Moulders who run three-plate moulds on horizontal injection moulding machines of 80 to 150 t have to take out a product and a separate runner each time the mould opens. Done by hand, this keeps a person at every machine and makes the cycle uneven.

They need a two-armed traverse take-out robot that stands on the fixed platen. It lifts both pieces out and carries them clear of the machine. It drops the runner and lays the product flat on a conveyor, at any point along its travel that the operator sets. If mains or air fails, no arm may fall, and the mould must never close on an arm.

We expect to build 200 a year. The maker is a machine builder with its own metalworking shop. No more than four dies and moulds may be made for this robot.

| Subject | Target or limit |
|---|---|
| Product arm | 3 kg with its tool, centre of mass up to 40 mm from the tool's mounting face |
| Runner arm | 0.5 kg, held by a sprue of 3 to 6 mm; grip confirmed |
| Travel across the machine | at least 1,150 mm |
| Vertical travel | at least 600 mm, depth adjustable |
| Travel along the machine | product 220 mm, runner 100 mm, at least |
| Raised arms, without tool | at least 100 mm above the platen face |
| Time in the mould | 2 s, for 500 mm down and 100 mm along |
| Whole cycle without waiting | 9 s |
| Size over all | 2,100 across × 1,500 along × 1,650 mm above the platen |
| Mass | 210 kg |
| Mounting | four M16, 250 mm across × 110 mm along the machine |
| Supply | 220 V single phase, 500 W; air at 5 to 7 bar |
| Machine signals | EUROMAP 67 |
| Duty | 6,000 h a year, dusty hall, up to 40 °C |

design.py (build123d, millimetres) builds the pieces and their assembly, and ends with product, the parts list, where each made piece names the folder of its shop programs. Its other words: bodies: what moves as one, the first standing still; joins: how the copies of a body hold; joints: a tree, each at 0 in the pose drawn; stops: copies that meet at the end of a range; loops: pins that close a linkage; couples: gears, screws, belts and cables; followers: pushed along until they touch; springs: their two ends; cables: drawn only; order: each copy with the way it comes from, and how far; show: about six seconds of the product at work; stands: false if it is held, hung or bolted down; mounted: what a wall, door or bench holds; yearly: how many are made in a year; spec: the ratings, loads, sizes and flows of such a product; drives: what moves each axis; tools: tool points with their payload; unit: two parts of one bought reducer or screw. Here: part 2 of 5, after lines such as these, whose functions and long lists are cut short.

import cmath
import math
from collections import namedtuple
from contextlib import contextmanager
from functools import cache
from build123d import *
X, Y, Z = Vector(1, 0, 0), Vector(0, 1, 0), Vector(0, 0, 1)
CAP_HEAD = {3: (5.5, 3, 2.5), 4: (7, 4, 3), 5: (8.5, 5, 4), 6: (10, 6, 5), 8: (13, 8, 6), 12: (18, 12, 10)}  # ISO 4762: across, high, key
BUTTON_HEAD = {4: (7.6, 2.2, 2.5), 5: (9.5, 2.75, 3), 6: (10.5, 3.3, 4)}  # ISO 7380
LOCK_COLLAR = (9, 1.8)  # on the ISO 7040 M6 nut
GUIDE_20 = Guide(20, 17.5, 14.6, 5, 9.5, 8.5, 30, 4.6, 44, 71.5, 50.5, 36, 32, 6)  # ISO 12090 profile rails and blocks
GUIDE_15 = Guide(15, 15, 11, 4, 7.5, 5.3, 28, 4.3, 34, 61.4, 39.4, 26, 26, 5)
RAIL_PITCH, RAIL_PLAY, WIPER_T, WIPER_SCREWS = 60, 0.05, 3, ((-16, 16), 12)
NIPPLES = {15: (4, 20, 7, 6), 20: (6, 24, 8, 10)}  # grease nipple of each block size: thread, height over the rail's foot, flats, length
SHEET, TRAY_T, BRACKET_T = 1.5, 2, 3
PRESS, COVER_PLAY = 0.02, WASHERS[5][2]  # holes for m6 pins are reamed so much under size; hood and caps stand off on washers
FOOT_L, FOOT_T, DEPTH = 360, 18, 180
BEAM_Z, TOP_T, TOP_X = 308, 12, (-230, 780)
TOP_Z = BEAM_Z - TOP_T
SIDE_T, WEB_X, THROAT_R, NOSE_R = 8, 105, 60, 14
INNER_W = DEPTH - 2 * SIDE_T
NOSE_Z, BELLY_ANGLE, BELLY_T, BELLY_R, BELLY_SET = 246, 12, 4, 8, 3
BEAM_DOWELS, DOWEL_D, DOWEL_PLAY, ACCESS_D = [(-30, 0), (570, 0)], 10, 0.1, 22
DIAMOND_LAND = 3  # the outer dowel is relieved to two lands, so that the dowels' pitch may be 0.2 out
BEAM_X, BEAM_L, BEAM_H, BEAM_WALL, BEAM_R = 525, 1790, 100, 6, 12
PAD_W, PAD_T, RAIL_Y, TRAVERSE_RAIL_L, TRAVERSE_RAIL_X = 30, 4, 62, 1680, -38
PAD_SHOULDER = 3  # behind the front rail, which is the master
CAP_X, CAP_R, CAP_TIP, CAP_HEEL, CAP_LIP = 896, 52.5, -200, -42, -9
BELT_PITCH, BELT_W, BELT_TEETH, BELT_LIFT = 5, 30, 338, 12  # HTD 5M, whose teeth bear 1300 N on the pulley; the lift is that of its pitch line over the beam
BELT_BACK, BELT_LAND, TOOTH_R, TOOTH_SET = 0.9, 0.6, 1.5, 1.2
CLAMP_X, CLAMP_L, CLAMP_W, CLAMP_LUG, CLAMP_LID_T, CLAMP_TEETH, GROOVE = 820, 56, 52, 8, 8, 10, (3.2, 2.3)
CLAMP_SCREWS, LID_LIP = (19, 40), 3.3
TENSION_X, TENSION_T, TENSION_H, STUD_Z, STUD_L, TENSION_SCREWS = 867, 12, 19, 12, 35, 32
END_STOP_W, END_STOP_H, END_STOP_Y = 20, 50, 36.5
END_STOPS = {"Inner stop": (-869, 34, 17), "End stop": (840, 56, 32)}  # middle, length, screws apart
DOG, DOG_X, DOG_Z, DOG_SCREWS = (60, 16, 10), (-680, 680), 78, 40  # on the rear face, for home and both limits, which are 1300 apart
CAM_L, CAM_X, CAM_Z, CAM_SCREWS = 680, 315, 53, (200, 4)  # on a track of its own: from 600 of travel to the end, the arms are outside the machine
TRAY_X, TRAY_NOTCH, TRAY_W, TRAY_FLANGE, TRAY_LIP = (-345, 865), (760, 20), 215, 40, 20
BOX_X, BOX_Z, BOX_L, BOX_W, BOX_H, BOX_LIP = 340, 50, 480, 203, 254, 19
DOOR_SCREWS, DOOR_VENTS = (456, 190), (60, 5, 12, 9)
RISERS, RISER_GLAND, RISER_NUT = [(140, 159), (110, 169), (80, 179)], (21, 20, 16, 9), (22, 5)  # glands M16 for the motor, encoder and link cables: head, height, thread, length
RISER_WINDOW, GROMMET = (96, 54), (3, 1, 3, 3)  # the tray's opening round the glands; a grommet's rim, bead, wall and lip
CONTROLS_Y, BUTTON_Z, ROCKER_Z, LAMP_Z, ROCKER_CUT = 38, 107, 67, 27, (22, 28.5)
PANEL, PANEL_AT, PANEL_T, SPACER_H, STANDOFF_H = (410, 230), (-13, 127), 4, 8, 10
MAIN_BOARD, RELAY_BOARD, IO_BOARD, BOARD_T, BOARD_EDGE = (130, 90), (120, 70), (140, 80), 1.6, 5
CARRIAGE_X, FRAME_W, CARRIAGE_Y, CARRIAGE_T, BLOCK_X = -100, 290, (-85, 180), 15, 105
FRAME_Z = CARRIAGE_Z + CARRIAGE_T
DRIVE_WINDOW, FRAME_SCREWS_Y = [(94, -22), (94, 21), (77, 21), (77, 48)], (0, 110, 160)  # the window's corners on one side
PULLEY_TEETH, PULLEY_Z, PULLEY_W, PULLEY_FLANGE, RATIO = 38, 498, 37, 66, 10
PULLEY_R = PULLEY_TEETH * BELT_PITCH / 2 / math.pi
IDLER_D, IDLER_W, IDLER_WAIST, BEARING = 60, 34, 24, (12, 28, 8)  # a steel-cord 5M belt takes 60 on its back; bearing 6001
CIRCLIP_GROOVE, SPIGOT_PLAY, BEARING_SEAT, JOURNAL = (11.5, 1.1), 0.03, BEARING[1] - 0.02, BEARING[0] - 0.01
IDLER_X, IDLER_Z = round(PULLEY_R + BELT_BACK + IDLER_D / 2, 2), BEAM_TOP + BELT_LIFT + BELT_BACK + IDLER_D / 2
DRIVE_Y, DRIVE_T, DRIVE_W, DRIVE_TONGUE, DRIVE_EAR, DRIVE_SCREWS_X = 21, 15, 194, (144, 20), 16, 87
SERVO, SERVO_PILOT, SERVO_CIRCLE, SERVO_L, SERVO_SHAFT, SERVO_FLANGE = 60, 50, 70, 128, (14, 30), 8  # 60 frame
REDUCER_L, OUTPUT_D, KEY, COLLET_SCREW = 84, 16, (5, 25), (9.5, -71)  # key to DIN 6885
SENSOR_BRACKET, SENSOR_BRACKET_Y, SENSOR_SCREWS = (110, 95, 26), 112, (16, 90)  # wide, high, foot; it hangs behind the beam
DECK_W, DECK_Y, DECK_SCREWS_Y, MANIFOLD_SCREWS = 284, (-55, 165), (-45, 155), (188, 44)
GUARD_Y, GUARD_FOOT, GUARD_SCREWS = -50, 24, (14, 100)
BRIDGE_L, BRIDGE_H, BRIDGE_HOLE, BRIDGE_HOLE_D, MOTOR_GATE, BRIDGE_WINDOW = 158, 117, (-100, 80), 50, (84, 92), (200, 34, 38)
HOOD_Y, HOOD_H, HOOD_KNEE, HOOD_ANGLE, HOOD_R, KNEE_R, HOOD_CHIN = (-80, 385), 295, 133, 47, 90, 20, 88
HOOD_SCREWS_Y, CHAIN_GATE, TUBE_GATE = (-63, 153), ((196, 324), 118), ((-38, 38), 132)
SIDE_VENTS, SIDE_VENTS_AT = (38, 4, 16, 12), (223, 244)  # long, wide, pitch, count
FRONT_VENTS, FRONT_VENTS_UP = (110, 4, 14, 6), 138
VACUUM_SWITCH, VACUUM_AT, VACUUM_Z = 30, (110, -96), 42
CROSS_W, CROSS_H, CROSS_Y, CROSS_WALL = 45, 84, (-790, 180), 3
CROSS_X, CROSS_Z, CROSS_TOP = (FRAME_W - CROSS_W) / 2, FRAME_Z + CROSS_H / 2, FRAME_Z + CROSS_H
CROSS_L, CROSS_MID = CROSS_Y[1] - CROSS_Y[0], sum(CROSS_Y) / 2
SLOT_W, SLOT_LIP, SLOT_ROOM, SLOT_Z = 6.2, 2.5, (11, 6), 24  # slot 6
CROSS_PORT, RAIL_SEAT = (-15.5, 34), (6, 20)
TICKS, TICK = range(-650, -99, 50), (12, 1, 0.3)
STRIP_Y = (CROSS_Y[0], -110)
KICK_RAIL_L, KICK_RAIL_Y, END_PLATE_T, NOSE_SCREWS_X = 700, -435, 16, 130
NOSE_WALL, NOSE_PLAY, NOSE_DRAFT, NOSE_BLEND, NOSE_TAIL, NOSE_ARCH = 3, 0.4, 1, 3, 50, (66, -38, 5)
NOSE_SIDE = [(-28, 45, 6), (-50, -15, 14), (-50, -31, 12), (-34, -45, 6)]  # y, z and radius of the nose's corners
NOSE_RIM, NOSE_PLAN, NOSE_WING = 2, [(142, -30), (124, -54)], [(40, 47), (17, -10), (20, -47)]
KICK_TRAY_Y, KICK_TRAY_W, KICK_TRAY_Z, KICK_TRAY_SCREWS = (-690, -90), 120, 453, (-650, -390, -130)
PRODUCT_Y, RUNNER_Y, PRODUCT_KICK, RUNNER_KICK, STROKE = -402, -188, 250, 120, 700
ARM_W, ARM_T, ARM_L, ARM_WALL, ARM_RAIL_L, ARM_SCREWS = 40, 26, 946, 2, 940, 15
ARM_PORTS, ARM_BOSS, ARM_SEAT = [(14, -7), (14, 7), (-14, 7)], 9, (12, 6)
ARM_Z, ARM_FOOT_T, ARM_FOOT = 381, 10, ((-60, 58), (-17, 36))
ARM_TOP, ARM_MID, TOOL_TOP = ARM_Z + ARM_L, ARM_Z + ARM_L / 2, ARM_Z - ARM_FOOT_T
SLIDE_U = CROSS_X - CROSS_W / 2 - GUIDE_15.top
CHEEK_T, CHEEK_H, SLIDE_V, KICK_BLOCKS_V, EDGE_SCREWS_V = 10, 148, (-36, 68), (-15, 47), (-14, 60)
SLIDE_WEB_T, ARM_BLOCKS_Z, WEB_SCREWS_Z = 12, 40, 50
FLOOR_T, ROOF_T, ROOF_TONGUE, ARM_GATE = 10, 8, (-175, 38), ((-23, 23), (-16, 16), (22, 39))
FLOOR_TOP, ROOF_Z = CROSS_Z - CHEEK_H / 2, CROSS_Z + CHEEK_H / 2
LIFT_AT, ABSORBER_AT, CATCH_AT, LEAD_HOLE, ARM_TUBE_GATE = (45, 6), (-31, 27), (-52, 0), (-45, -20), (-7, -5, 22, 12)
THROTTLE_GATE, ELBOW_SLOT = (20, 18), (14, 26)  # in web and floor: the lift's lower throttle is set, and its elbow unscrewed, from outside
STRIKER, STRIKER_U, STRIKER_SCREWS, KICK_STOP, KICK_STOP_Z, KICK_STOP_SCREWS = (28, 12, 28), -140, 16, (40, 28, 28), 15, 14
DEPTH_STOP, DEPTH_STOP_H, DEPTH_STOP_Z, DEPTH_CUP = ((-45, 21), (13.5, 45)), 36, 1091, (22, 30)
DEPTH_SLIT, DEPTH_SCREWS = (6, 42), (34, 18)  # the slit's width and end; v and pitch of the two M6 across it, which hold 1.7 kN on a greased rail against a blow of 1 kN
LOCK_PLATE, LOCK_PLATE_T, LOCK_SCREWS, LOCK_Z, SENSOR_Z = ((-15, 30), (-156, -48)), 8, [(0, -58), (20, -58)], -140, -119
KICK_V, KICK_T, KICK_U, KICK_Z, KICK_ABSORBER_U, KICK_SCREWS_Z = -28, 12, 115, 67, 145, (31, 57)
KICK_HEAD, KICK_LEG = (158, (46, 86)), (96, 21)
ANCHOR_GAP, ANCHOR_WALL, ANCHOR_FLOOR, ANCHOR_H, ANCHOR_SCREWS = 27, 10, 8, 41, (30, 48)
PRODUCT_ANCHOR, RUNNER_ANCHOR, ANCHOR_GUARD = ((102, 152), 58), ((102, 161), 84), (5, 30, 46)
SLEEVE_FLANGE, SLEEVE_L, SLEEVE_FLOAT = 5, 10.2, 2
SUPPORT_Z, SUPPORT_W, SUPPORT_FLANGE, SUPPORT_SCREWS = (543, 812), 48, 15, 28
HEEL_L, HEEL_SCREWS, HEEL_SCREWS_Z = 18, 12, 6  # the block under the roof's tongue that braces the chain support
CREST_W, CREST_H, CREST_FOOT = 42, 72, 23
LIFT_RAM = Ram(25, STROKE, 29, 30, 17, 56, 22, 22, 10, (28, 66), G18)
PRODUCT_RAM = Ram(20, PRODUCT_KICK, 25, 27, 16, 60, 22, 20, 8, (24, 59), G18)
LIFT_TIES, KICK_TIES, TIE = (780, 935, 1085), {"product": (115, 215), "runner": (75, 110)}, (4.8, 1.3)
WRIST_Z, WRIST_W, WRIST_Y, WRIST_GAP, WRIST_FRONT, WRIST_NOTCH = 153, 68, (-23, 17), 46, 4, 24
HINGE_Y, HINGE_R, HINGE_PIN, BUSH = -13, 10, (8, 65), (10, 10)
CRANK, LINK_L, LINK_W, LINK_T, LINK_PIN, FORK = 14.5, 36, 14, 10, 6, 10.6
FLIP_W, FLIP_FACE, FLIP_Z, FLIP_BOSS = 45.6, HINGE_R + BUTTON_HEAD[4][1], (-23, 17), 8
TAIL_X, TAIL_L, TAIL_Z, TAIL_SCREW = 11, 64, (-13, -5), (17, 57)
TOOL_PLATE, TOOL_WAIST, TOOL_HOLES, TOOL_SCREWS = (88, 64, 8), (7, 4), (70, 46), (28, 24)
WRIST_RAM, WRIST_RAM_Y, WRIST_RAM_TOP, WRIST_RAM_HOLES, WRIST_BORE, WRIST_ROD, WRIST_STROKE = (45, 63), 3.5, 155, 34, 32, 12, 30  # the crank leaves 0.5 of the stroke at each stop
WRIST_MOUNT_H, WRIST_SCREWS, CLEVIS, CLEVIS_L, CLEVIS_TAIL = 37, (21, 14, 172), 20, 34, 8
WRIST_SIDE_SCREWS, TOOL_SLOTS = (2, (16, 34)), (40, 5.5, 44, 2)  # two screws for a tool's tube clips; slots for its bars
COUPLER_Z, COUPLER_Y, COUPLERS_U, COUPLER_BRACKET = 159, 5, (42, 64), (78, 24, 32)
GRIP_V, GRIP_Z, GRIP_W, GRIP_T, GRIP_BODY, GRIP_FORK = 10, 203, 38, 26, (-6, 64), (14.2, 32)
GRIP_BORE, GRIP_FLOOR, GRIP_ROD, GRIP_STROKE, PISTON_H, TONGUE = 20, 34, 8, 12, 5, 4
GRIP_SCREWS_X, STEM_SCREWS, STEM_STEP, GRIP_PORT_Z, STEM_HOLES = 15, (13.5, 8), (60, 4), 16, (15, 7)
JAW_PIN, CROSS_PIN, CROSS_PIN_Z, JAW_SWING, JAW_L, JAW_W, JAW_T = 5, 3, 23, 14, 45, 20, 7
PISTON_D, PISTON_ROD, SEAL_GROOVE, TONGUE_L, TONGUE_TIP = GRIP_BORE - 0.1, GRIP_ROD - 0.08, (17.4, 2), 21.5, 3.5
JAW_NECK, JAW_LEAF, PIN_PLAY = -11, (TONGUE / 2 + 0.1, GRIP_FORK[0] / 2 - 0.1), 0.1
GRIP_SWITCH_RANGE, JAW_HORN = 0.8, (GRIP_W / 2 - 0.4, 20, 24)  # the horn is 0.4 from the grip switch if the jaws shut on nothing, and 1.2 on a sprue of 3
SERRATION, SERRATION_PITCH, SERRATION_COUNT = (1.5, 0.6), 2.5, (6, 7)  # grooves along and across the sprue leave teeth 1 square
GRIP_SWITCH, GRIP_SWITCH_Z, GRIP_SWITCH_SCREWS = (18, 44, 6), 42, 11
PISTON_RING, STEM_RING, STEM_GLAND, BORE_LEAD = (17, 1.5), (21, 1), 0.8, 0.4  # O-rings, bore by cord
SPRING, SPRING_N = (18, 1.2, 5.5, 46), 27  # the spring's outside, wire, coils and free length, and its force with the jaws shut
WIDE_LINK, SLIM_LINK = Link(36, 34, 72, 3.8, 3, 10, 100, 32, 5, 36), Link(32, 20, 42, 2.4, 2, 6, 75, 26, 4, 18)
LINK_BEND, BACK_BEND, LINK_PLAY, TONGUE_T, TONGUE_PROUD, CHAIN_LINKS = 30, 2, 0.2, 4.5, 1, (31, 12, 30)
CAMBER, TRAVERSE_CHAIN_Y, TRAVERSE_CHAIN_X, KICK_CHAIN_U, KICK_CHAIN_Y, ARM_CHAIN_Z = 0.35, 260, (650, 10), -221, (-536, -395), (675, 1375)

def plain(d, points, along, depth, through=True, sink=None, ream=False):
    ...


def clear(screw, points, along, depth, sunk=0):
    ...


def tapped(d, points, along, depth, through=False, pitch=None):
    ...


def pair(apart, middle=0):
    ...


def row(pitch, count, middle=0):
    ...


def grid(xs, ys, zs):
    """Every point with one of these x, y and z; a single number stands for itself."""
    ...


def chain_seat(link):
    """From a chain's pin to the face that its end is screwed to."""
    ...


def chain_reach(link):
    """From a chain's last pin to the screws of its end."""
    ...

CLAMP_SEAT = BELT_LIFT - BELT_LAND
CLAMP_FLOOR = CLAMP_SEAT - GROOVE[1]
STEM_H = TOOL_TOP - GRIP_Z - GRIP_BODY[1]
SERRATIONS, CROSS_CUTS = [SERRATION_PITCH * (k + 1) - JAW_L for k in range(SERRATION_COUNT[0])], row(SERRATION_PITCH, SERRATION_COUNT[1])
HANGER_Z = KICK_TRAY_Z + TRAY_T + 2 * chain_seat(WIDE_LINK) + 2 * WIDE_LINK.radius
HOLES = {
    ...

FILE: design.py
    "Gripper stem": {"foot": tapped(5, grid(pair(2 * STEM_SCREWS[0]), STEM_SCREWS[1], STEM_H), -Z, 12), "body": tapped(4, grid(pair(2 * GRIP_SCREWS_X), 0, 0), Z, 9),
                     "passage": plain(4.2, [(0, 0, 0)], Z, GRIP_PORT_Z + 3, False), "port": tapped(5, [(-GRIP_W / 2, 0, GRIP_PORT_Z)], X, GRIP_W / 2 - 3),
                     "front": tapped(3, grid(pair(STEM_HOLES[0]), -GRIP_T / 2, STEM_HOLES[1]), Y, 5), "side": tapped(3, grid(GRIP_W / 2, pair(STEM_HOLES[0]), STEM_HOLES[1]), -X, 5)},
    "Gripper body": {"stem": clear(4, grid(pair(2 * GRIP_SCREWS_X), 0, GRIP_BODY[1]), -Z, GRIP_BODY[1] - GRIP_FORK[1]),
                     "rod": plain(GRIP_ROD, [(0, 0, GRIP_FLOOR)], -Z, GRIP_FLOOR - GRIP_FORK[1], ream=True), "pin": plain(JAW_PIN - PRESS, [(0, -GRIP_T / 2, 0)], Y, GRIP_T, ream=True),
                     "cross pin": plain(CROSS_PIN + 1, [(0, -GRIP_T / 2, CROSS_PIN_Z)], Y, GRIP_T), "switch": tapped(3, grid(GRIP_W / 2, pair(GRIP_SWITCH_SCREWS), GRIP_SWITCH_Z), -X, 5),
                     "vent": plain(2, [(0, GRIP_T / 2, GRIP_FLOOR + 4)], -Y, (GRIP_T - GRIP_BORE) / 2 + 0.5)},
    "Gripper piston": {"pin": plain(CROSS_PIN - PRESS, [(0, TONGUE / 2, 0)], -Y, TONGUE, ream=True)},
    "Gripper jaw": {"pin": plain(JAW_PIN + PIN_PLAY, [(0, JAW_LEAF[0], 0)], Y, JAW_LEAF[1] - JAW_LEAF[0], ream=True)},
    "Grip switch": {"screws": clear(3, grid(pair(GRIP_SWITCH_SCREWS), 0, GRIP_SWITCH[2]), -Z, GRIP_SWITCH[2])},
    **{f"Slot nut M{d}": {"screw": tapped(d, [(0, 0, -SLOT_LIP)], -Z, 5, True)} for d in (5, 6)},
    "Double slot nut": {"screws": tapped(5, grid(pair(KICK_STOP_SCREWS), 0, -SLOT_LIP), -Z, 5, True)},
    **{f"{size} {end} end": {"screws": clear(link.screw, grid(s * chain_reach(link), pair(link.screws), -chain_seat(link)), Z, TONGUE_T)}
       for size, link in (("Wide", WIDE_LINK), ("Slim", SLIM_LINK)) for end, s in (("fixed", -1), ("moving", 1))},
}


# ---------------------------------------------------------------- features

CUT, KEEP = Mode.SUBTRACT, Mode.INTERSECT
STANDING = (Align.CENTER, Align.CENTER, Align.MIN)


def spot(point, z_dir=Z, x_dir=None):
    """A place with its z along z_dir."""
    z_dir = Vector(z_dir)
    return Location(Plane(point, x_dir=(Y if abs(z_dir.X) > 0.9 else X) if x_dir is None else x_dir, z_dir=z_dir))


def span(size):
    return sorted(size) if isinstance(size, (tuple, list)) else pair(size)


def block(x, y, z, mode=Mode.ADD):
    """A box; each side is (from, to), or a size about the origin."""
    spans = [span(s) for s in (x, y, z)]
    with Locations(tuple(a for a, _ in spans)):
        Box(*(b - a for a, b in spans), align=Align.MIN, mode=mode)


def boss(d, start, end, at=(0, 0, 0), along=Z, mode=Mode.ADD):
    with Locations(spot(Vector(at) + along * start, along)):
        Cylinder(d / 2, end - start, align=STANDING, mode=mode)


def hexagon(flats, start, end, mode=Mode.ADD):
    with BuildSketch(Plane.XY.offset(start), mode=Mode.PRIVATE) as sketch:
        RegularPolygon(flats / 2, 6, major_radius=False)
    extrude(sketch.sketch, end - start, mode=mode)


def outline(corners, mode=Mode.ADD):
    """A polygon in the open sketch; a third number rounds that corner."""
    face = Face(Wire.make_polygon([c[:2] for c in corners]))
    for x, y, radius in (c for c in corners if len(c) > 2 and c[2]):
        face = face.fillet_2d(radius, [face.vertices().sort_by_distance((x, y, 0))[0]])
    add(face, mode=mode)


def window(x, y, radius=0, mode=Mode.ADD):
    (x0, x1), (y0, y1) = span(x), span(y)
    outline([(x0, y0, radius), (x1, y0, radius), (x1, y1, radius), (x0, y1, radius)], mode)


def mirrored(half):
    return [*half, *((-c[0], *c[1:]) for c in reversed(half))]


def inset(corners, t):
    """The open line that runs t to the left of this one."""
    points = [Vector(*c[:2]) for c in corners]
    left = [Z.cross((b - a).normalized()) for a, b in zip(points, points[1:])]
    moved = [p + (a + b) * (t / (1 + a.dot(b))) for p, a, b in zip(points, left[:1] + left, left + left[-1:])]
    return [(p.X, p.Y, *(r - t for r in c[2:])) for p, c in zip(moved, corners)]


def bent(corners, t):
    """The section of a bent sheet, whose outer face runs anticlockwise through corners; the inside radius is t unless a corner gives its outer one."""
    outer = [corners[0], *((*c, 2 * t)[:3] for c in corners[1:-1]), corners[-1]]
    outline(outer + inset(outer, t)[::-1])


def tap_drill(holes):
    """Diameter and depth that are drilled."""
    return round(holes.d - holes.pitch + 0.001, 1) if holes.pitch else holes.d, holes.depth + (0 if holes.through else 3 * holes.pitch)


def drill(name):
    """Cuts the piece's holes into the open part."""
    for holes in HOLES[name].values():
        core, deep = tap_drill(holes)
        with Locations(*(spot(p, holes.along) for p in holes.points)):
            Cylinder(holes.d / 2, holes.depth, align=STANDING, mode=CUT)
            if holes.sink:
                Cylinder(holes.sink[0] / 2, holes.sink[1], align=STANDING, mode=CUT)
            if not holes.through:
                Cylinder(core / 2, deep, align=STANDING, mode=CUT)
                with Locations((0, 0, deep)):
                    Cone(core / 2, 0, core / 2 / math.tan(math.radians(59)), align=STANDING, mode=CUT)


def vents(sizes, at=(0, 0), upright=False, mode=CUT):
    long, wide, pitch, count = sizes
    with Locations(*((at[0] + s, at[1]) if upright else (at[0], at[1] + s) for s in row(pitch, count))):
        SlotOverall(long, wide, rotation=90 * upright, mode=mode)


# ---------------------------------------------------------------- pedestal and traverse beam


def belly_z(x):
    return NOSE_Z - (TOP_X[1] - x) * math.tan(math.radians(BELLY_ANGLE))


def make_foot():
    with BuildPart() as foot:
        block(FOOT_L, DEPTH, (0, FOOT_T))  # faced after welding
        drill("Foot")
    return foot.part


def make_pedestal_front():
    heel = FOOT_L / 2 - BELLY_SET
    with BuildPart() as side:
        with BuildSketch():
            outline([(-heel, FOOT_T), (heel, FOOT_T), (heel, belly_z(heel), THROAT_R), (TOP_X[1], NOSE_Z, NOSE_R), (TOP_X[1], TOP_Z), (TOP_X[0], TOP_Z)])
        extrude(amount=SIDE_T)
    return side.part


def make_pedestal_rear():
    with BuildPart() as side:
        add(make_pedestal_front())
        drill("Pedestal rear")
    return side.part


def make_pedestal_web():
    with BuildPart() as web:
        block(INNER_W, (0, TOP_Z - FOOT_T), (0, SIDE_T))
        drill("Pedestal web")
    return web.part


def make_pedestal_belly():
    start, nose = WEB_X + BELLY_T * math.sin(math.radians(BELLY_ANGLE)), TOP_X[1] - BELLY_SET
    with BuildPart() as belly:
        with BuildSketch(Plane.XZ):
            bent([(start, belly_z(start) + BELLY_SET), (nose, belly_z(nose) + BELLY_SET, BELLY_R + BELLY_T), (nose, TOP_Z)], BELLY_T)
        extrude(amount=INNER_W / 2, both=True)
    return belly.part


def make_pedestal_top():
    with BuildPart() as top:
        block(TOP_X, DEPTH, (0, TOP_T))  # faced after welding, parallel to the foot
        drill("Pedestal top")
    return top.part


def make_traverse_beam():
    with BuildPart() as beam:
        with BuildSketch(Plane.YZ):
            window(DEPTH, (0, BEAM_H), BEAM_R)
            window(DEPTH - 2 * BEAM_WALL, (BEAM_WALL, BEAM_H - BEAM_WALL), BEAM_R - BEAM_WALL, CUT)
        extrude(amount=BEAM_L / 2, both=True)
        drill("Traverse beam")
    return beam.part


def make_rail_pad():
    with BuildPart() as pad:
        block(TRAVERSE_RAIL_L, PAD_W, (0, PAD_T))
        drill("Rail pad")
    return pad.part


def make_master_pad():
    with BuildPart() as pad:
        block(TRAVERSE_RAIL_L, PAD_W, (0, PAD_T))
        block(TRAVERSE_RAIL_L, (GUIDE_20.w / 2, PAD_W / 2), (0, PAD_T + PAD_SHOULDER))
        drill("Master pad")
    return pad.part


def make_cap_cheek():
    with BuildPart() as cheek:
        with BuildSketch():
            outline([(0, -CAP_R), (0, CAP_R), (CAP_TIP, CAP_R, 1), (CAP_HEEL, -CAP_R)])
            Circle(CAP_R)
        extrude(amount=SHEET / 2, both=True)
        drill("Cap cheek")
    return cheek.part


def make_cap_band():
    with BuildPart() as band:
        with BuildSketch():
            for radius, mode in ((CAP_R, Mode.ADD), (CAP_R - SHEET, CUT)):
                Circle(radius, mode=mode)
                window((-CAP_R, 0), 2 * radius, mode=mode)
            window((-CAP_R, CAP_LIP), (0, CAP_R), mode=CUT)
            window((-CAP_R, CAP_HEEL), (-CAP_R, 0), mode=CUT)
        extrude(amount=DEPTH / 2 + COVER_PLAY, both=True)
    return band.part


def make_belt_clamp():
    with BuildPart() as clamp:
        block(CLAMP_L, CLAMP_W, (0, CLAMP_FLOOR))
        block(BELT_PITCH * (CLAMP_TEETH - 1), BELT_W - 0.2, (0, CLAMP_SEAT))
        block((CLAMP_L / 2, CLAMP_L / 2 + CLAMP_LUG), CLAMP_W, (0, TENSION_H))
        for x in row(BELT_PITCH, CLAMP_TEETH):
            block(pair(GROOVE[0], x), CLAMP_W, (CLAMP_FLOOR, CLAMP_SEAT), CUT)
        drill("Belt clamp")
    return clamp.part


def make_clamp_lid():
    with BuildPart() as lid:
        with BuildSketch(Plane.XY.offset(-LID_LIP)):
            window(CLAMP_L - 1, CLAMP_W, 2)
        extrude(amount=CLAMP_LID_T + LID_LIP)
        block(CLAMP_L, BELT_W + 0.1, (-LID_LIP, 0), CUT)
        drill("Clamp lid")
    return lid.part


def drilled_block(name, x, y, z):
    with BuildPart() as piece:
        with BuildSketch(Plane.XY.offset(z[0])):
            window(x, y)
        extrude(amount=z[1] - z[0])
        drill(name)
    return piece.part


def make_tension_block():
    return drilled_block("Tension block", TENSION_T, CLAMP_W, (0, TENSION_H))


def end_stop(name):
    return drilled_block(name, END_STOPS[name][1], END_STOP_W, (0, END_STOP_H))


def make_end_stop():
    return end_stop("End stop")


def make_inner_stop():
    return end_stop("Inner stop")


def make_switch_dog():
    return drilled_block("Switch dog", *DOG[:2], (0, DOG[2]))


def make_zone_cam():
    return drilled_block("Zone cam", CAM_L, DOG[1], (0, DOG[2]))


def make_traverse_tray():
    with BuildPart() as tray:
        with BuildSketch(Plane.YZ.offset(TRAY_X[0])):
            bent([(0, TRAY_FLANGE), (0, 0), (TRAY_W, 0), (TRAY_W, TRAY_LIP)], TRAY_T)
        extrude(amount=TRAY_X[1] - TRAY_X[0])
        block((TRAY_NOTCH[0], TRAY_X[1]), (0, TRAY_NOTCH[1]), (0, TRAY_FLANGE), CUT)
        with BuildSketch():
            window(pair(RISER_WINDOW[0], BOX_X + RISERS[1][0] - BEAM_X), pair(RISER_WINDOW[1], RISERS[1][1]), 12)
        extrude(amount=TRAY_T, mode=CUT)
        drill("Traverse tray")
    return tray.part


# ---------------------------------------------------------------- control box


def make_box_body():
    with BuildPart() as box:
        with BuildSketch(Plane.YZ):
            bent([(BOX_W, BOX_H), (0, BOX_H), (0, 0), (BOX_W, 0)], SHEET)
        extrude(amount=BOX_L / 2, both=True)
        drill("Box body")
    return box.part


def box_end(name, side):
    with BuildPart() as end:
        with BuildSketch(Plane.XY.offset(SHEET)):
            bent([(0, SHEET), (0, BOX_W), (-side * BOX_LIP, BOX_W)][::side], SHEET)
        extrude(amount=BOX_H - 2 * SHEET)
        fillet(end.edges().filter_by(Axis.X).group_by(Axis.Y)[0], SHEET + 0.5)
        drill(name)
    return end.part


def make_box_control_end():
    with BuildPart() as end:
        add(box_end("Box control end", 1))
        block((-SHEET, 0), pair(ROCKER_CUT[0], CONTROLS_Y), pair(ROCKER_CUT[1], ROCKER_Z), CUT)
    return end.part


def make_box_inlet_end():
    return box_end("Box inlet end", -1)


def make_box_door():
    with BuildPart() as door:
        with BuildSketch():
            window(BOX_L, BOX_H, 3)
            vents(DOOR_VENTS, (BOX_L / 3, 0))
        extrude(amount=SHEET)
        drill("Box door")
    return door.part


def drilled_plate(name, x, y, t, radius=3):
    with BuildPart() as plate:
        with BuildSketch():
            window(x, y, radius)
        extrude(amount=t)
        drill(name)
    return plate.part


def make_mounting_panel():
    return drilled_plate("Mounting panel", *PANEL, PANEL_T)


def make_main_board():
    return drilled_plate("Main board", *MAIN_BOARD, BOARD_T, 0)


def make_relay_board():
    return drilled_plate("Relay board", *RELAY_BOARD, BOARD_T, 0)


def make_io_board():
    return drilled_plate("IO board", *IO_BOARD, BOARD_T, 0)


# ---------------------------------------------------------------- carriage, hood and crosswise frame


def make_carriage_plate():
    with BuildPart() as plate:
        with BuildSketch():
            window(FRAME_W, CARRIAGE_Y, 3)
            outline(mirrored([(*corner, 7) for corner in DRIVE_WINDOW]), CUT)
        extrude(amount=CARRIAGE_T)
        drill("Carriage plate")
    return plate.part


def make_drive_bracket():
    seat, crown, tongue = FRAME_Z - PULLEY_Z, SERVO / 2 + 6, DRIVE_TONGUE[0] / 2
    with BuildPart() as bracket:
        with BuildSketch():
            outline(mirrored([(tongue, seat - DRIVE_TONGUE[1], 6), (tongue, seat, 4.5), (DRIVE_W / 2, seat), (DRIVE_W / 2, seat + DRIVE_EAR, 2), (tongue, seat + DRIVE_EAR, 4.5), (tongue, 0, 6), (crown, crown, 6)]))
        extrude(amount=DRIVE_T)
        drill("Drive bracket")
    return bracket.part


def make_idler():
    with BuildPart() as idler:
        boss(IDLER_D, -IDLER_W / 2, IDLER_W / 2)
        boss(IDLER_WAIST, -IDLER_W / 2, IDLER_W / 2, mode=CUT)
        for end in (Z, -Z):
            boss(BEARING_SEAT, IDLER_W / 2 - BEARING[2], IDLER_W / 2, along=end, mode=CUT)
        rims = idler.edges().filter_by(GeomType.CIRCLE).group_by(Axis.Z)
        chamfer(rims[0] + rims[-1], 0.5)
    return idler.part


def make_idler_shaft():
    collar = DRIVE_Y - IDLER_W / 2
    with BuildPart() as shaft:
        boss(BEARING[0] - SPIGOT_PLAY, 1 - DRIVE_T, 0)
        boss(BEARING[0] + 4, 0, collar)
        boss(JOURNAL, collar, collar + IDLER_W)
        boss(CIRCLIP_GROOVE[0], collar + IDLER_W, collar + IDLER_W + CIRCLIP_GROOVE[1])
        boss(JOURNAL, collar + IDLER_W + CIRCLIP_GROOVE[1], collar + IDLER_W + 4)
        rims = shaft.edges().filter_by(GeomType.CIRCLE).group_by(Axis.Z)
        chamfer(rims[0] + rims[-1], 0.5)
        drill("Idler shaft")
    return shaft.part


@cache
def cross_section():
    """The crosswise extrusion: its rail seat is at -x, two slots face outward, one up and one down."""
    slots = [Location((CROSS_W / 2, z), -90) for z in pair(2 * SLOT_Z)] + [Location((0, CROSS_H / 2), 0), Location((0, -CROSS_H / 2), 180)]
    deep = SLOT_LIP + SLOT_ROOM[1]
    with BuildSketch(mode=Mode.PRIVATE) as section:
        window(CROSS_W, CROSS_H, 2)
        window(CROSS_W - 2 * CROSS_WALL, CROSS_H - 2 * CROSS_WALL, 1, CUT)
        window((-CROSS_W / 2, RAIL_SEAT[0] - CROSS_W / 2), RAIL_SEAT[1], 1)
        with Locations(*slots):
            with Locations((0, -(deep + SLOT_LIP) / 2)):
                RectangleRounded(SLOT_ROOM[0] + 2 * SLOT_LIP, deep + SLOT_LIP, 1)
        for s in (-1, 1):
            window((1 - CROSS_W / 2, -SLOT_ROOM[0] / 2), (s * (CROSS_PORT[1] - 6), s * (CROSS_H / 2 - 1)), 1)
        with Locations(*slots):
            with Locations((0, -SLOT_LIP - SLOT_ROOM[1] / 2)):
                Rectangle(*SLOT_ROOM, mode=CUT)
            Rectangle(SLOT_W, 2 * deep, mode=CUT)
        with Locations(*((CROSS_PORT[0], z) for z in pair(2 * CROSS_PORT[1]))):
            Circle(2.5, mode=CUT)
    return section.sketch


def make_cross_beam():
    with BuildPart() as beam:
        with BuildSketch(Plane.XZ):
            add(cross_section())
        extrude(amount=CROSS_L / 2, both=True)
        with BuildSketch(Plane.YZ.offset(CROSS_W / 2)):
            with Locations(*((y - CROSS_MID, 0) for y in TICKS)):
                SlotOverall(*TICK[:2], rotation=90)
        extrude(amount=-TICK[2], mode=CUT)
        drill("Cross beam")
    return beam.part


def make_end_plate():
    return drilled_plate("End plate", FRAME_W, CROSS_H, END_PLATE_T)


def nose_form(wall):
    """The nose cap's solid body, so far inside its skin; it widens toward the rear by its draft."""
    half_w, half_h, (brow, _, brow_r), (chin, _, chin_r) = FRAME_W / 2 + NOSE_PLAY + NOSE_WALL, CROSS_H / 2 + NOSE_WALL, NOSE_SIDE[0], NOSE_SIDE[-1]

    def flare(y):
        return (y + END_PLATE_T) * math.tan(math.radians(NOSE_DRAFT))

    side = [(NOSE_TAIL, half_h + NOSE_PLAY + flare(NOSE_TAIL)), (brow, half_h + NOSE_PLAY + flare(brow), brow_r), *NOSE_SIDE[1:-1], (chin, -half_h - flare(chin), chin_r), (NOSE_TAIL, -half_h - flare(NOSE_TAIL))]
    half = [*NOSE_PLAN[::-1], (half_w, -END_PLATE_T - 5), (half_w + flare(NOSE_TAIL + 5), NOSE_TAIL)]
    with BuildPart(mode=Mode.PRIVATE) as body:
        with BuildSketch(Plane.YZ):
            outline(inset(side, wall))
        extrude(amount=FRAME_W, both=True)
        with BuildSketch():
            outline(inset([(-x, y) for x, y in half[::-1]] + half, wall))
        extrude(amount=CROSS_H, both=True, mode=KEEP)
        fillet([edge for edge in body.edges() if abs(edge.center().X) > 1 and edge.center().Y < NOSE_TAIL - 1], NOSE_BLEND - wall / 2)
    return body.part


def make_nose_cap():
    with BuildPart() as cap:
        add(nose_form(0))
        add(nose_form(NOSE_WALL), mode=CUT)
        with BuildSketch(Plane.YZ):
            outline([*NOSE_WING, (NOSE_TAIL, -CROSS_H), (NOSE_TAIL, CROSS_H)])
        extrude(amount=FRAME_W, both=True, mode=CUT)
        with BuildSketch():  # room for the product slide
            outline(mirrored([(CROSS_X - CROSS_W / 2, NOSE_RIM, 4), (CROSS_X - CROSS_W / 2 + 3, NOSE_TAIL)]))
        extrude(amount=CROSS_H, both=True, mode=CUT)
        with BuildSketch(Plane.XZ.offset(END_PLATE_T + 4)):
            outline(mirrored([(NOSE_ARCH[0] / 2, NOSE_ARCH[1]), (NOSE_ARCH[0] / 2, NOSE_ARCH[2], 18)]))
        extrude(amount=NOSE_TAIL, mode=CUT)
        drill("Nose cap")
    return cap.part


def make_kick_tray():
    with BuildPart() as tray:
        with BuildSketch(Plane.XZ.offset(-KICK_TRAY_Y[1])):
            bent([(-KICK_TRAY_W, TRAY_LIP), (-KICK_TRAY_W, 0), (0, 0), (0, TRAY_FLANGE)], TRAY_T)
        extrude(amount=KICK_TRAY_Y[1] - KICK_TRAY_Y[0])
        drill("Kick tray")
    return tray.part


def make_valve_deck():
    return drilled_plate("Valve deck", DECK_W, DECK_Y, BRACKET_T)


def make_chain_bridge():
    with BuildPart() as bridge:
        with BuildSketch(Plane.YZ):
            bent([(BRIDGE_L, 0), (BRIDGE_L, BRIDGE_H), (0, BRIDGE_H), (0, 0)], BRACKET_T)
        extrude(amount=DECK_W / 2, both=True)
        with BuildSketch(Plane.XZ):
            window(MOTOR_GATE[0], 2 * MOTOR_GATE[1], 6)
        extrude(amount=-BRACKET_T, mode=CUT)
        with BuildSketch(Plane.XZ.offset(-BRIDGE_L)):
            window(BRIDGE_WINDOW[0], pair(*BRIDGE_WINDOW[1:]), 2)
        extrude(amount=BRACKET_T, mode=CUT)
        drill("Chain bridge")
    return bridge.part


def hood_line(chin):
    brow = HOOD_Y[0] + (HOOD_H - HOOD_KNEE) / math.tan(math.radians(HOOD_ANGLE))
    return [(HOOD_Y[1], 0), (HOOD_Y[1], HOOD_H, HOOD_R), (brow, HOOD_H, HOOD_R), (HOOD_Y[0], HOOD_KNEE, KNEE_R), (HOOD_Y[0], chin)]


def make_hood_wrapper():
    slope = Y.rotate(Axis.X, HOOD_ANGLE)
    with BuildPart() as wrapper:
        with BuildSketch(Plane.YZ):
            bent(hood_line(HOOD_CHIN), SHEET)
        extrude(amount=FRAME_W / 2 + COVER_PLAY, both=True)
        with BuildSketch(Plane(Vector(0, HOOD_Y[0], HOOD_KNEE) + slope * FRONT_VENTS_UP, X, X.cross(slope))):
            vents(FRONT_VENTS, mode=Mode.ADD)
        extrude(amount=2 * SHEET, both=True, mode=CUT)
    return wrapper.part

def hood_side(name, gate):
    with BuildPart() as side:
        with BuildSketch():
            outline(hood_line(0))
            window(gate[0], 2 * gate[1], 2, CUT)
            vents(SIDE_VENTS, SIDE_VENTS_AT, True)
        extrude(amount=SHEET)
        drill(name)
    return side.part


def make_hood_chain_side():
    return hood_side("Hood chain side", CHAIN_GATE)


def make_hood_tube_side():
    return hood_side("Hood tube side", TUBE_GATE)


def angle_bracket(name, corners, t, width):
    with BuildPart() as bracket:
        with BuildSketch(Plane.XZ):
            bent(corners, t)
        extrude(amount=width / 2, both=True)
        fillet(bracket.edges().filter_by(Axis.X).group_by(Axis.Z)[-1], min(width / 5, 9))
        fillet(bracket.edges().filter_by(Axis.Z).group_by(Axis.X)[-1], 2)
        drill(name)
    return bracket.part


def make_switch_bracket():
    return angle_bracket("Switch bracket", [(-BRACKET_T, VACUUM_Z + VACUUM_SWITCH / 2), (-BRACKET_T, 0), (VACUUM_SWITCH - 6, 0)], BRACKET_T, VACUUM_SWITCH)


def make_sensor_bracket():
    wide, high, foot = SENSOR_BRACKET
    return angle_bracket("Sensor bracket", [(0, high), (0, 0), (foot, 0)], BRACKET_T, wide)


def make_pulley_guard():
    return angle_bracket("Pulley guard", [(0, CROSS_H - 2), (0, 0), (GUARD_FOOT, 0)], TRAY_T, FRAME_W - 2 * CROSS_W - 4)


# ---------------------------------------------------------------- kick slides


def make_slide_cheek():
    return drilled_block("Slide cheek", SLIDE_V, CHEEK_H, pair(CHEEK_T))


def make_slide_web():
    """The two slides take it opposite ways up, so it has the throttle's gate in both edges."""
    with BuildPart() as web:
        with BuildSketch():
            window(2 * (SLIDE_U - CHEEK_T), CHEEK_H)
            for edge in pair(CHEEK_H):
                window(pair(THROTTLE_GATE[0], LIFT_AT[0]), pair(2 * THROTTLE_GATE[1], edge), 6.5, CUT)
        extrude(amount=SLIDE_WEB_T / 2, both=True)
        drill("Slide web")
    return web.part


def arm_gate():
    """The opening that an arm and its rail pass through; a grease gun reaches the block's nipple in it."""
    (_, u), (back, front), (rail_w, rail_v) = ARM_GATE
    outline(mirrored([(u, back, 4.5), (u, front, 4.5), (rail_w / 2, front, 2), (rail_w / 2, rail_v, 4.5)]), CUT)


def make_slide_floor():
    with BuildPart() as floor:
        with BuildSketch():
            window(2 * SLIDE_U, SLIDE_V)
            window(pair(ELBOW_SLOT[0], LIFT_AT[0]), (ELBOW_SLOT[1], 2 * SLIDE_V[1]), 5.5, CUT)
            arm_gate()
        extrude(amount=FLOOR_T / 2, both=True)
        drill("Slide floor")
    return floor.part


def make_slide_roof():
    (back, front), (tip, wide) = SLIDE_V, ROOF_TONGUE
    with BuildPart() as roof:
        with BuildSketch():
            outline([(SLIDE_U, back), (SLIDE_U, front), (-SLIDE_U, front), (-SLIDE_U, wide / 2, 12), (tip, wide / 2), (tip, -wide / 2), (-SLIDE_U, -wide / 2, 12), (-SLIDE_U, back)])
            arm_gate()
        extrude(amount=ROOF_T / 2, both=True)
        drill("Slide roof")
    return roof.part


def make_striker():
    return drilled_block("Striker", *STRIKER[:2], (-STRIKER[2], 0))


def make_support_heel():
    return drilled_block("Support heel", (0, HEEL_L), ROOF_TONGUE[1], (0, ROOF_Z - SUPPORT_Z[0]))


def make_kick_stop():
    return drilled_block("Kick stop", (10 - KICK_STOP[0], 10), KICK_STOP[1], (0, KICK_STOP[2]))


def make_lock_plate():
    with BuildPart() as plate:
        with BuildSketch():
            window(*LOCK_PLATE, 5)
        extrude(amount=LOCK_PLATE_T / 2, both=True)
        drill("Lock plate")
    return plate.part


def kick_bracket(name):
    reach, (low, high), leg = KICK_HEAD[0] - SLIDE_U, KICK_HEAD[1], KICK_LEG[0] - SLIDE_U
    with BuildPart() as bracket:
        with BuildSketch():
            outline([(0, KICK_LEG[1]), (leg, KICK_LEG[1], 3), (leg, low, 5.5), (reach, low, 3), (reach, high, 3), (0, high)])
        extrude(amount=KICK_T / 2, both=True)
        drill(name)
    return bracket.part


def make_product_kick_bracket():
    return kick_bracket("Product kick bracket")


def make_runner_kick_bracket():
    return kick_bracket("Runner kick bracket")


def make_product_anchor():
    (left, right), long = (u - CROSS_X for u in PRODUCT_ANCHOR[0]), PRODUCT_ANCHOR[1]
    with BuildPart() as anchor:
        block((left, right), (0, long), (0, ANCHOR_H))
        with BuildSketch(Plane.XY.offset(ANCHOR_FLOOR)):
            outline([(left, ANCHOR_WALL), (right - ANCHOR_FLOOR, ANCHOR_WALL, 7), (right - ANCHOR_FLOOR, long), (left, long)])
        extrude(amount=ANCHOR_H, mode=CUT)
        drill("Product anchor")
    return anchor.part


def make_runner_anchor():
    (left, right), long, (thick, start, knee) = (u - CROSS_X for u in RUNNER_ANCHOR[0]), RUNNER_ANCHOR[1], ANCHOR_GUARD
    with BuildPart() as anchor:
        block((left, right), (0, long), (-ANCHOR_FLOOR, 0))
        block((left, right), (0, ANCHOR_WALL), (-ANCHOR_H, 0))
        with BuildSketch(Plane.YZ.offset(right)):  # the fin guards the absorber's tail
            outline([(start, -ANCHOR_FLOOR), (start, -ANCHOR_H), (knee, -ANCHOR_H), (long, -ANCHOR_FLOOR)])
        extrude(amount=-thick)
        drill("Runner anchor")
    return anchor.part


def floating_sleeve(name, ram):
    """It is screwed onto the rod and floats in its hole, so that the rod takes no side load."""
    with BuildPart() as sleeve:
        boss(ram.rod + 10, -SLEEVE_FLANGE, 0)
        boss(ram.rod + 4, 0, SLEEVE_L)
        chamfer(sleeve.edges().group_by(Axis.Z)[-1], 0.3)
        block(4 * ram.rod, ram.rod + 8, 4 * SLEEVE_L, KEEP)
        drill(name)
    return sleeve.part


def make_lift_sleeve():
    return floating_sleeve("Lift sleeve", LIFT_RAM)


def make_kick_sleeve():
    return floating_sleeve("Kick sleeve", PRODUCT_RAM)


def make_chain_support():
    high, tip = SUPPORT_Z[1] - SUPPORT_Z[0], SUPPORT_FLANGE - TRAY_T
    with BuildPart() as support:
        with BuildSketch():
            bent([(tip, SUPPORT_W / 2), (-TRAY_T, SUPPORT_W / 2), (-TRAY_T, -SUPPORT_W / 2), (tip, -SUPPORT_W / 2)], TRAY_T)
        extrude(amount=high)
        fillet(support.edges().filter_by(Axis.Y).group_by(Axis.Z)[-1].group_by(Axis.X)[-1], 9)
        drill("Chain support")
    return support.part


def make_chain_hanger():
    reach, wide = KICK_CHAIN_U - ROOF_TONGUE[0] - WIDE_LINK.wide / 2 + 8, KICK_CHAIN_Y[1] + WIDE_LINK.tongue - PRODUCT_Y
    with BuildPart() as hanger:
        with BuildSketch(Plane.XZ.offset(-wide)):
            bent([(0, ARM_CHAIN_Z[0] - SLIM_LINK.tongue - HANGER_Z - 2), (0, BRACKET_T), (reach, BRACKET_T)], BRACKET_T)
        extrude(amount=wide + SLIM_LINK.screws)
        drill("Chain hanger")
    return hanger.part


# ---------------------------------------------------------------- arms


@cache
def arm_section():
    with BuildSketch(mode=Mode.PRIVATE) as section:
        window(ARM_W, ARM_T, 1.5)
        window(ARM_W - 2 * ARM_WALL, ARM_T - 2 * ARM_WALL, 1, CUT)
        window(ARM_SEAT[0], (ARM_T / 2 - ARM_SEAT[1], ARM_T / 2), 1)
        for u, v in ARM_PORTS:
            window((u - math.copysign(ARM_BOSS / 2, u), math.copysign(ARM_W / 2, u)), (v - math.copysign(ARM_BOSS / 2, v), math.copysign(ARM_T / 2, v)), 1.5)
        with Locations(*ARM_PORTS):
            Circle(2.1, mode=CUT)
    return section.sketch


def make_arm():
    with BuildPart() as arm:
        with BuildSketch():
            add(arm_section())
        extrude(amount=ARM_L / 2, both=True)
        drill("Arm")
    return arm.part


def make_arm_crest():
    return angle_bracket("Arm crest", [(-BRACKET_T, CREST_H), (-BRACKET_T, 0), (CREST_FOOT, 0)], BRACKET_T, CREST_W)


def arm_foot(name, side):
    u, v, long, wide = ARM_TUBE_GATE
    with BuildPart() as foot:
        with BuildSketch():
            window(ARM_FOOT[0], [side * edge for edge in ARM_FOOT[1]], 5)
            window(pair(long, u), pair(wide, side * v), 3.5, CUT)
        extrude(amount=ARM_FOOT_T)
        drill(name)
    return foot.part


def make_product_arm_foot():
    return arm_foot("Product arm foot", -1)


def make_runner_arm_foot():
    return arm_foot("Runner arm foot", 1)


def rail_line(guide, play=0):
    w, waist, h = guide.w / 2 + play, guide.waist / 2 + play, guide.h
    return mirrored([(w, 0), (w, h * 0.45), (waist, h * 0.58), (waist, h * 0.68), (w, h * 0.8), (w, h * 0.95 + play), (w - h * 0.05, h + play)])


def depth_stop(name, side):
    """A slit clamp: two screws across the slit draw its jaws onto the rail's flanks."""
    with BuildPart() as stop:
        with BuildSketch():
            window(DEPTH_STOP[0], [side * edge for edge in DEPTH_STOP[1]], 4)
            outline([(u, side * (ARM_T / 2 + v)) for u, v in rail_line(GUIDE_15, RAIL_PLAY)], CUT)
            SlotOverall(2 * DEPTH_SLIT[1], DEPTH_SLIT[0], rotation=90, mode=CUT)
        extrude(amount=DEPTH_STOP_H)
        boss(DEPTH_CUP[0], 0, DEPTH_CUP[1], (ABSORBER_AT[0], side * ABSORBER_AT[1], 0), mode=CUT)  # takes the absorber's head
        drill(name)
    return stop.part


def make_product_depth_stop():
    return depth_stop("Product depth stop", -1)


def make_runner_depth_stop():
    return depth_stop("Runner depth stop", 1)


# ---------------------------------------------------------------- wrist


def make_wrist_housing():
    (front, back), top = WRIST_Y, TOOL_TOP - WRIST_Z
    with BuildPart() as housing:
        with BuildSketch(Plane.YZ):
            outline([(front, -HINGE_R, HINGE_R), (back, -HINGE_R), (back, top), (front, top)])
        extrude(amount=WRIST_W / 2, both=True)
        block(WRIST_GAP, (front + WRIST_FRONT, back), (-HINGE_R, top), CUT)
        with BuildSketch(Plane.XZ):
            window(WRIST_GAP, 2 * (WRIST_NOTCH + 2), 4.5)
        extrude(amount=-front, mode=CUT)
        drill("Wrist housing")
    return housing.part


def make_wrist_mount():
    return drilled_block("Wrist mount", WRIST_GAP - 0.2, WRIST_RAM[0], (0, WRIST_MOUNT_H))


def make_wrist_clevis():
    with BuildPart() as clevis:
        with BuildSketch(Plane.YZ):
            outline(mirrored([(CLEVIS / 2, -CLEVIS_TAIL, 7), (CLEVIS / 2, CLEVIS_L)]))
        extrude(amount=CLEVIS / 2, both=True)
        block(FORK, CLEVIS, (-CLEVIS_TAIL, LINK_W / 2 + 2), CUT)
        drill("Wrist clevis")
    return clevis.part


def make_wrist_link():
    with BuildPart() as link:
        with BuildSketch():
            with Locations((LINK_L / 2, 0)):
                SlotCenterToCenter(LINK_L, LINK_W)
        extrude(amount=LINK_T / 2, both=True)
        drill("Wrist link")
    return link.part


def make_flip_block():
    (low, high), tail = FLIP_Z, CRANK + FLIP_BOSS
    with BuildPart() as flip:
        with BuildSketch(Plane.YZ):
            outline([(-FLIP_FACE, low), (tail, low, FLIP_BOSS), (tail, 4 - CRANK, FLIP_BOSS), (3, high, 3), (-FLIP_FACE, high)])
        extrude(amount=FLIP_W / 2, both=True)
        block(FORK, (CRANK - LINK_W / 2 - 1, tail), FLIP_Z, CUT)
        with BuildSketch(Plane.YZ.offset(TAIL_X)):  # the tail carries the screw that sets the flat position
            outline([(0, low), (30, low, 8), (40, TAIL_Z[0], 8), (TAIL_L, TAIL_Z[0]), (TAIL_L, TAIL_Z[1]), (44, TAIL_Z[1], 8), (34, 4, 8), (0, 4)])
        extrude(amount=FLIP_W / 2 - TAIL_X)
        fillet(flip.edges().filter_by(Axis.X).sort_by_distance((FLIP_W / 2, 12, 4))[0], 8)
        drill("Flip block")
    return flip.part


def make_tool_plate():
    long, high, thick = TOOL_PLATE
    with BuildPart() as plate:
        with BuildSketch():
            window(long, high, 4)
            for way, edge, chord, sag in ((X, long / 2, high - 16, TOOL_WAIST[0]), (Y, high / 2, long - 22, TOOL_WAIST[1])):
                radius = round(chord**2 / 8 / sag + sag / 2)
                with Locations(*(way * s * (edge - sag + radius) for s in (-1, 1))):
                    Circle(radius, mode=CUT)
            vents(TOOL_SLOTS)
        extrude(amount=thick)
        drill("Tool plate")
    return plate.part


def make_coupler_bracket():
    long, wide, high = COUPLER_BRACKET
    return angle_bracket("Coupler bracket", [(0, high), (0, 0), (long, 0)], BRACKET_T, wide)


# ---------------------------------------------------------------- sprue gripper


def make_gripper_stem():
    with BuildPart() as stem:
        block(GRIP_W, GRIP_T, (0, STEM_H))
        block(GRIP_W, (-GRIP_T / 2, STEM_STEP[1] - GRIP_T / 2), (STEM_STEP[0], STEM_H), CUT)
        drill("Gripper stem")
    return stem.part


def make_gripper_body():
    low, high = GRIP_BODY
    with BuildPart() as body:
        with BuildSketch(Plane.XZ):
            outline(mirrored([(GRIP_W / 2 - 10, low, 3), (GRIP_W / 2, low + 12, 3), (GRIP_W / 2, high)]))
        extrude(amount=GRIP_T / 2, both=True)
        block(GRIP_W, GRIP_FORK[0], (low, GRIP_FORK[1]), CUT)
        boss(GRIP_BORE, GRIP_FLOOR, high, mode=CUT)
        boss(STEM_RING[0] + 2 * STEM_RING[1], high - STEM_GLAND, high, mode=CUT)
        chamfer(body.edges().filter_by(GeomType.CIRCLE).group_by(Axis.Z)[-2].sort_by(SortBy.RADIUS)[0], BORE_LEAD)
        drill("Gripper body")
    return body.part


def make_gripper_piston():
    """Its origin is the cross pin."""
    top = GRIP_BODY[1] - CROSS_PIN_Z
    with BuildPart() as piston:
        boss(PISTON_ROD, -TONGUE_TIP, top - PISTON_H)
        boss(SEAL_GROOVE[0], top - PISTON_H, top)
        boss(PISTON_D, top - PISTON_H, top - (PISTON_H + SEAL_GROOVE[1]) / 2)
        boss(PISTON_D, top - (PISTON_H - SEAL_GROOVE[1]) / 2, top)
        for s in (-1, 1):
            block(GRIP_ROD, (s * TONGUE / 2, s * GRIP_ROD), (-TONGUE_TIP, TONGUE_L - TONGUE_TIP), CUT)
        drill("Gripper piston")
    return piston.part


def jaw_slot():
    """Where the cross pin lies in the jaw when this is shut, and when it is open."""
    return Vector(0, CROSS_PIN_Z - GRIP_STROKE), Vector(0, CROSS_PIN_Z).rotate(Axis.Z, -JAW_SWING)


def make_gripper_jaw():
    """Drawn shut; the other jaw is the same piece turned about z."""
    (shut, wide), (horn, low, high) = jaw_slot(), JAW_HORN
    with BuildPart() as jaw:
        with BuildSketch(Plane.XZ):
            outline([(0, -JAW_L), (JAW_T - 1, -JAW_L, 2), (JAW_T, JAW_NECK), (JAW_T, 5, 5), (horn, low, 1), (horn, high, 1), (4, CROSS_PIN_Z + 5, 3), (-5.5, 12, 4), (-5.5, -4, 4), (0, -8, 3.5)])
            with Locations((shut + wide) / 2):
                SlotCenterToCenter((wide - shut).length + 1, CROSS_PIN + PIN_PLAY, rotation=math.degrees(math.atan2((wide - shut).Y, wide.X)), mode=CUT)
        extrude(amount=JAW_W / 2, both=True)
        for y in ((-JAW_W, JAW_LEAF[0]), (JAW_LEAF[1], JAW_W)):
            block(2 * JAW_W, y, (JAW_NECK, JAW_L), CUT)
        for z in SERRATIONS:
            block((0, SERRATION[1]), JAW_W, pair(SERRATION[0], z), CUT)
        for y in CROSS_CUTS:
            block((0, SERRATION[1]), pair(SERRATION[0], y), (-JAW_L, SERRATIONS[-1]), CUT)
        drill("Gripper jaw")
    return jaw.part


def make_gripper_spring():
    return ring(SPRING[0], SPRING[0] - 2 * SPRING[1], GRIP_BODY[1] - PISTON_H - GRIP_FLOOR)


# ---------------------------------------------------------------- bought: fasteners


def make_cap_screw(d, length):
    across, high, key = CAP_HEAD[d]
    with BuildPart() as screw:
        boss(across, 0, high)
        chamfer(screw.edges().group_by(Axis.Z)[-1], d / 12)
        boss(d, -length, 0)
        hexagon(key, 0.45 * high, high, CUT)
    return screw.part


def make_button_screw(d, length):
    across, high, key = BUTTON_HEAD[d]
    with BuildPart() as screw:
        with BuildSketch(Plane.XZ):
            with BuildLine():
                Polyline((key * 0.62, high), (0, high), (0, -length), (d / 2, -length), (d / 2, 0), (across / 2, 0), (across / 2, 0.15 * high))
                RadiusArc((across / 2, 0.15 * high), (key * 0.62, high), -0.7 * across)
            make_face()
        revolve(axis=Axis.Z)
        hexagon(key, 0.4 * high, high, CUT)
    return screw.part


def make_nut(d, flats, high):
    with BuildPart() as nut:
        hexagon(flats, 0, high)
        boss(d, 0, high, mode=CUT)
    return nut.part


def make_lock_nut(d, flats, high):
    with BuildPart() as nut:
        hexagon(flats, 0, high)
        boss(LOCK_COLLAR[0], high, high + LOCK_COLLAR[1])
        boss(d, 0, high + LOCK_COLLAR[1], mode=CUT)
    return nut.part


def ring(outside, bore, high):
    return turned([(outside, 0, high)], [(bore, 0, high)])


def turned(steps, bores=()):
    """A round part from its (diameter, from, to) steps and bores."""
    with BuildPart() as part:
        for step in steps:
            boss(*step)
        for bore in bores:
            boss(*bore, mode=CUT)
    return part.part


def make_pin(d, length):
    with BuildPart() as pin:
        boss(d, 0, length)
        chamfer(pin.edges().filter_by(GeomType.CIRCLE), d / 10)
    return pin.part


def make_diamond_pin():
    with BuildPart() as pin:
        add(make_pin(DOWEL_D, TOP_T + BEAM_WALL))
        with BuildSketch(Plane.XY.offset(TOP_T)):
            window(2 * DOWEL_D, 2 * DOWEL_D)
            outline(mirrored([(DIAMOND_LAND / 2, -DOWEL_D / 2 - 0.1), (0.4 * DOWEL_D, 0), (DIAMOND_LAND / 2, DOWEL_D / 2 + 0.1)]), CUT)
        extrude(amount=BEAM_WALL, mode=CUT)
    return pin.part


def make_grease_nipple(size):
    d, _, flats, long = NIPPLES[size]
    with BuildPart() as nipple:
        boss(d, -d, long)
        chamfer(nipple.edges().group_by(Axis.Z)[-1], d / 5)
        hexagon(flats, 0, 3)
    return nipple.part


def make_o_ring(bore, cord):
    with BuildPart() as seal:
        Torus((bore + cord) / 2, cord / 2)
    return seal.part


def make_circlip():
    with BuildPart() as clip:
        add(ring(16, CIRCLIP_GROOVE[0], 1))
        block((0, 10), 2, (0, 1), CUT)
    return clip.part


def slot_nut(name, length):
    return drilled_block(name, length, SLOT_ROOM[0] - 0.4, (-SLOT_LIP - 5, -SLOT_LIP))


def make_slot_nut(d):
    return slot_nut(f"Slot nut M{d}", 13)


def make_double_slot_nut():
    return slot_nut("Double slot nut", KICK_STOP[1])


def make_slot_strip():
    with BuildPart() as strip:
        block(STRIP_Y[1] - STRIP_Y[0], SLOT_W, (-SLOT_LIP, -0.6))
        block(STRIP_Y[1] - STRIP_Y[0], SLOT_W + 1, (-SLOT_LIP - 1, -SLOT_LIP))
        block(STRIP_Y[1] - STRIP_Y[0], SLOT_W - 1.6, (-SLOT_LIP - 1, -1.4), CUT)
    return strip.part


def make_standoff():
    with BuildPart() as standoff:
        hexagon(5.5, 0, STANDOFF_H)
        boss(3, -3, 0)
        drill("Standoff")
    return standoff.part


def make_cable_tie(barrel, tube):
    """Drawn round a barrel and the tube that lies on it at +x."""
    with BuildPart() as tie:
        with BuildSketch():
            for grow, mode in ((TIE[1], Mode.ADD), (0, CUT)):
                big, small, apart = barrel / 2 + grow, tube / 2 + grow, (barrel + tube) / 2 + 0.5
                c = (big - small) / apart
                s = math.sqrt(1 - c * c)
                Circle(big, mode=mode)
                with Locations((apart, 0)):
                    Circle(small, mode=mode)
                outline([(big * c, -big * s), (apart + small * c, -small * s), (apart + small * c, small * s), (big * c, big * s)], mode)
        extrude(amount=TIE[0] / 2, both=True)
    return tie.part


# ---------------------------------------------------------------- bought: guides and traverse drive


def make_rail(name, guide, length):
    with BuildPart() as rail:
        with BuildSketch(Plane.YZ):
            outline(rail_line(guide))
        extrude(amount=length / 2, both=True)
        drill(name)
    return rail.part


def make_guide_block(guide):
    with BuildPart() as runner:
        block(guide.steel_l, guide.block_w, (guide.gap, guide.top))
        block(guide.block_l, guide.block_w - 1, (guide.gap, guide.top - 1))
        with BuildSketch(Plane.YZ):
            outline(rail_line(guide, RAIL_PLAY))
        extrude(amount=guide.block_l, both=True, mode=CUT)
        drill(f"Guide block {guide.w}")
    return runner.part


def make_block_wiper():
    with BuildPart() as wiper:
        with BuildSketch(Plane.YZ.offset(GUIDE_20.block_l / 2)):
            window(GUIDE_20.block_w - 1, (GUIDE_20.gap, GUIDE_20.top - 1))
            outline(rail_line(GUIDE_20, RAIL_PLAY), CUT)
        extrude(amount=WIPER_T)
        drill("Block wiper")
    return wiper.part


def make_belt():
    """The run that lies on the beam, teeth down, about its pitch line."""
    with BuildPart() as belt:
        with BuildSketch(Plane.XZ):
            window(BELT_PITCH * BELT_TEETH, (-BELT_LAND, BELT_BACK))
            with Locations(*((x, -TOOTH_SET) for x in row(BELT_PITCH, BELT_TEETH))):
                Circle(TOOTH_R)
        extrude(amount=BELT_W / 2, both=True)
    return belt.part


def make_belt_loop():
    """The stretch of the same belt that the idlers lift over the pulley; its origin is the pulley's axis."""
    drop, root = IDLER_Z - PULLEY_Z, PULLEY_R - TOOTH_SET
    with BuildPart() as loop:
        with BuildSketch(Plane.XZ):
            with Locations(*((x, drop) for x in pair(2 * IDLER_X))):
                Circle(IDLER_D / 2 + BELT_BACK + BELT_LAND)
                Circle(IDLER_D / 2, mode=CUT)
            window(2 * IDLER_X - 6, (drop - IDLER_D / 2, drop), mode=KEEP)
            for radius, mode in ((PULLEY_R + BELT_BACK, Mode.ADD), (PULLEY_R - BELT_LAND, CUT)):
                Circle(radius, mode=mode)
                window(2 * radius, (drop, 0), mode=mode)
            with PolarLocations(root, PULLEY_TEETH // 2 + 1, 0, 180, endpoint=True):
                Circle(TOOTH_R)
            with Locations(*((x, -z) for x in pair(2 * root) for z in range(BELT_PITCH, int(-drop), BELT_PITCH))):
                Circle(TOOTH_R)
        extrude(amount=BELT_W / 2, both=True)
    return loop.part


def make_pulley():
    with BuildPart() as pulley:
        with BuildSketch():
            Circle(PULLEY_R - BELT_LAND)
            with PolarLocations(PULLEY_R - TOOTH_SET, PULLEY_TEETH):
                Circle(TOOTH_R + 0.1, mode=CUT)
        extrude(amount=PULLEY_W / 2, both=True)
        for end in (Z, -Z):
            boss(PULLEY_FLANGE, PULLEY_W / 2 - 2, PULLEY_W / 2, along=end)
        boss(OUTPUT_D, -PULLEY_W, PULLEY_W, mode=CUT)
        block((0, OUTPUT_D / 2 + 2.3), KEY[0], PULLEY_W, CUT)
    return pulley.part


def make_key():
    with BuildPart() as key:
        with BuildSketch(Plane.YZ.offset(OUTPUT_D / 2 - 3)):
            SlotOverall(KEY[1], KEY[0], rotation=90)
        extrude(amount=KEY[0])
    return key.part


def make_reducer_case():
    """Reducer and servo have their flange at z = 0 and their shaft toward +z."""
    with BuildPart() as case:
        boss(SERVO - 2, -REDUCER_L, 0)
        for start, long in ((-14, 14), (-REDUCER_L, 30)):
            with BuildSketch(Plane.XY.offset(start)):
                window(SERVO, SERVO, 4)
            extrude(amount=long)
        boss(SERVO_PILOT, 0, 5)
        boss(22.1, -REDUCER_L, 5, mode=CUT)
        boss(30.1, -REDUCER_L, 40 - REDUCER_L, mode=CUT)
        boss(SERVO_PILOT + 0.05, -REDUCER_L, 4 - REDUCER_L, mode=CUT)
        drill("Reducer case")
    return case.part
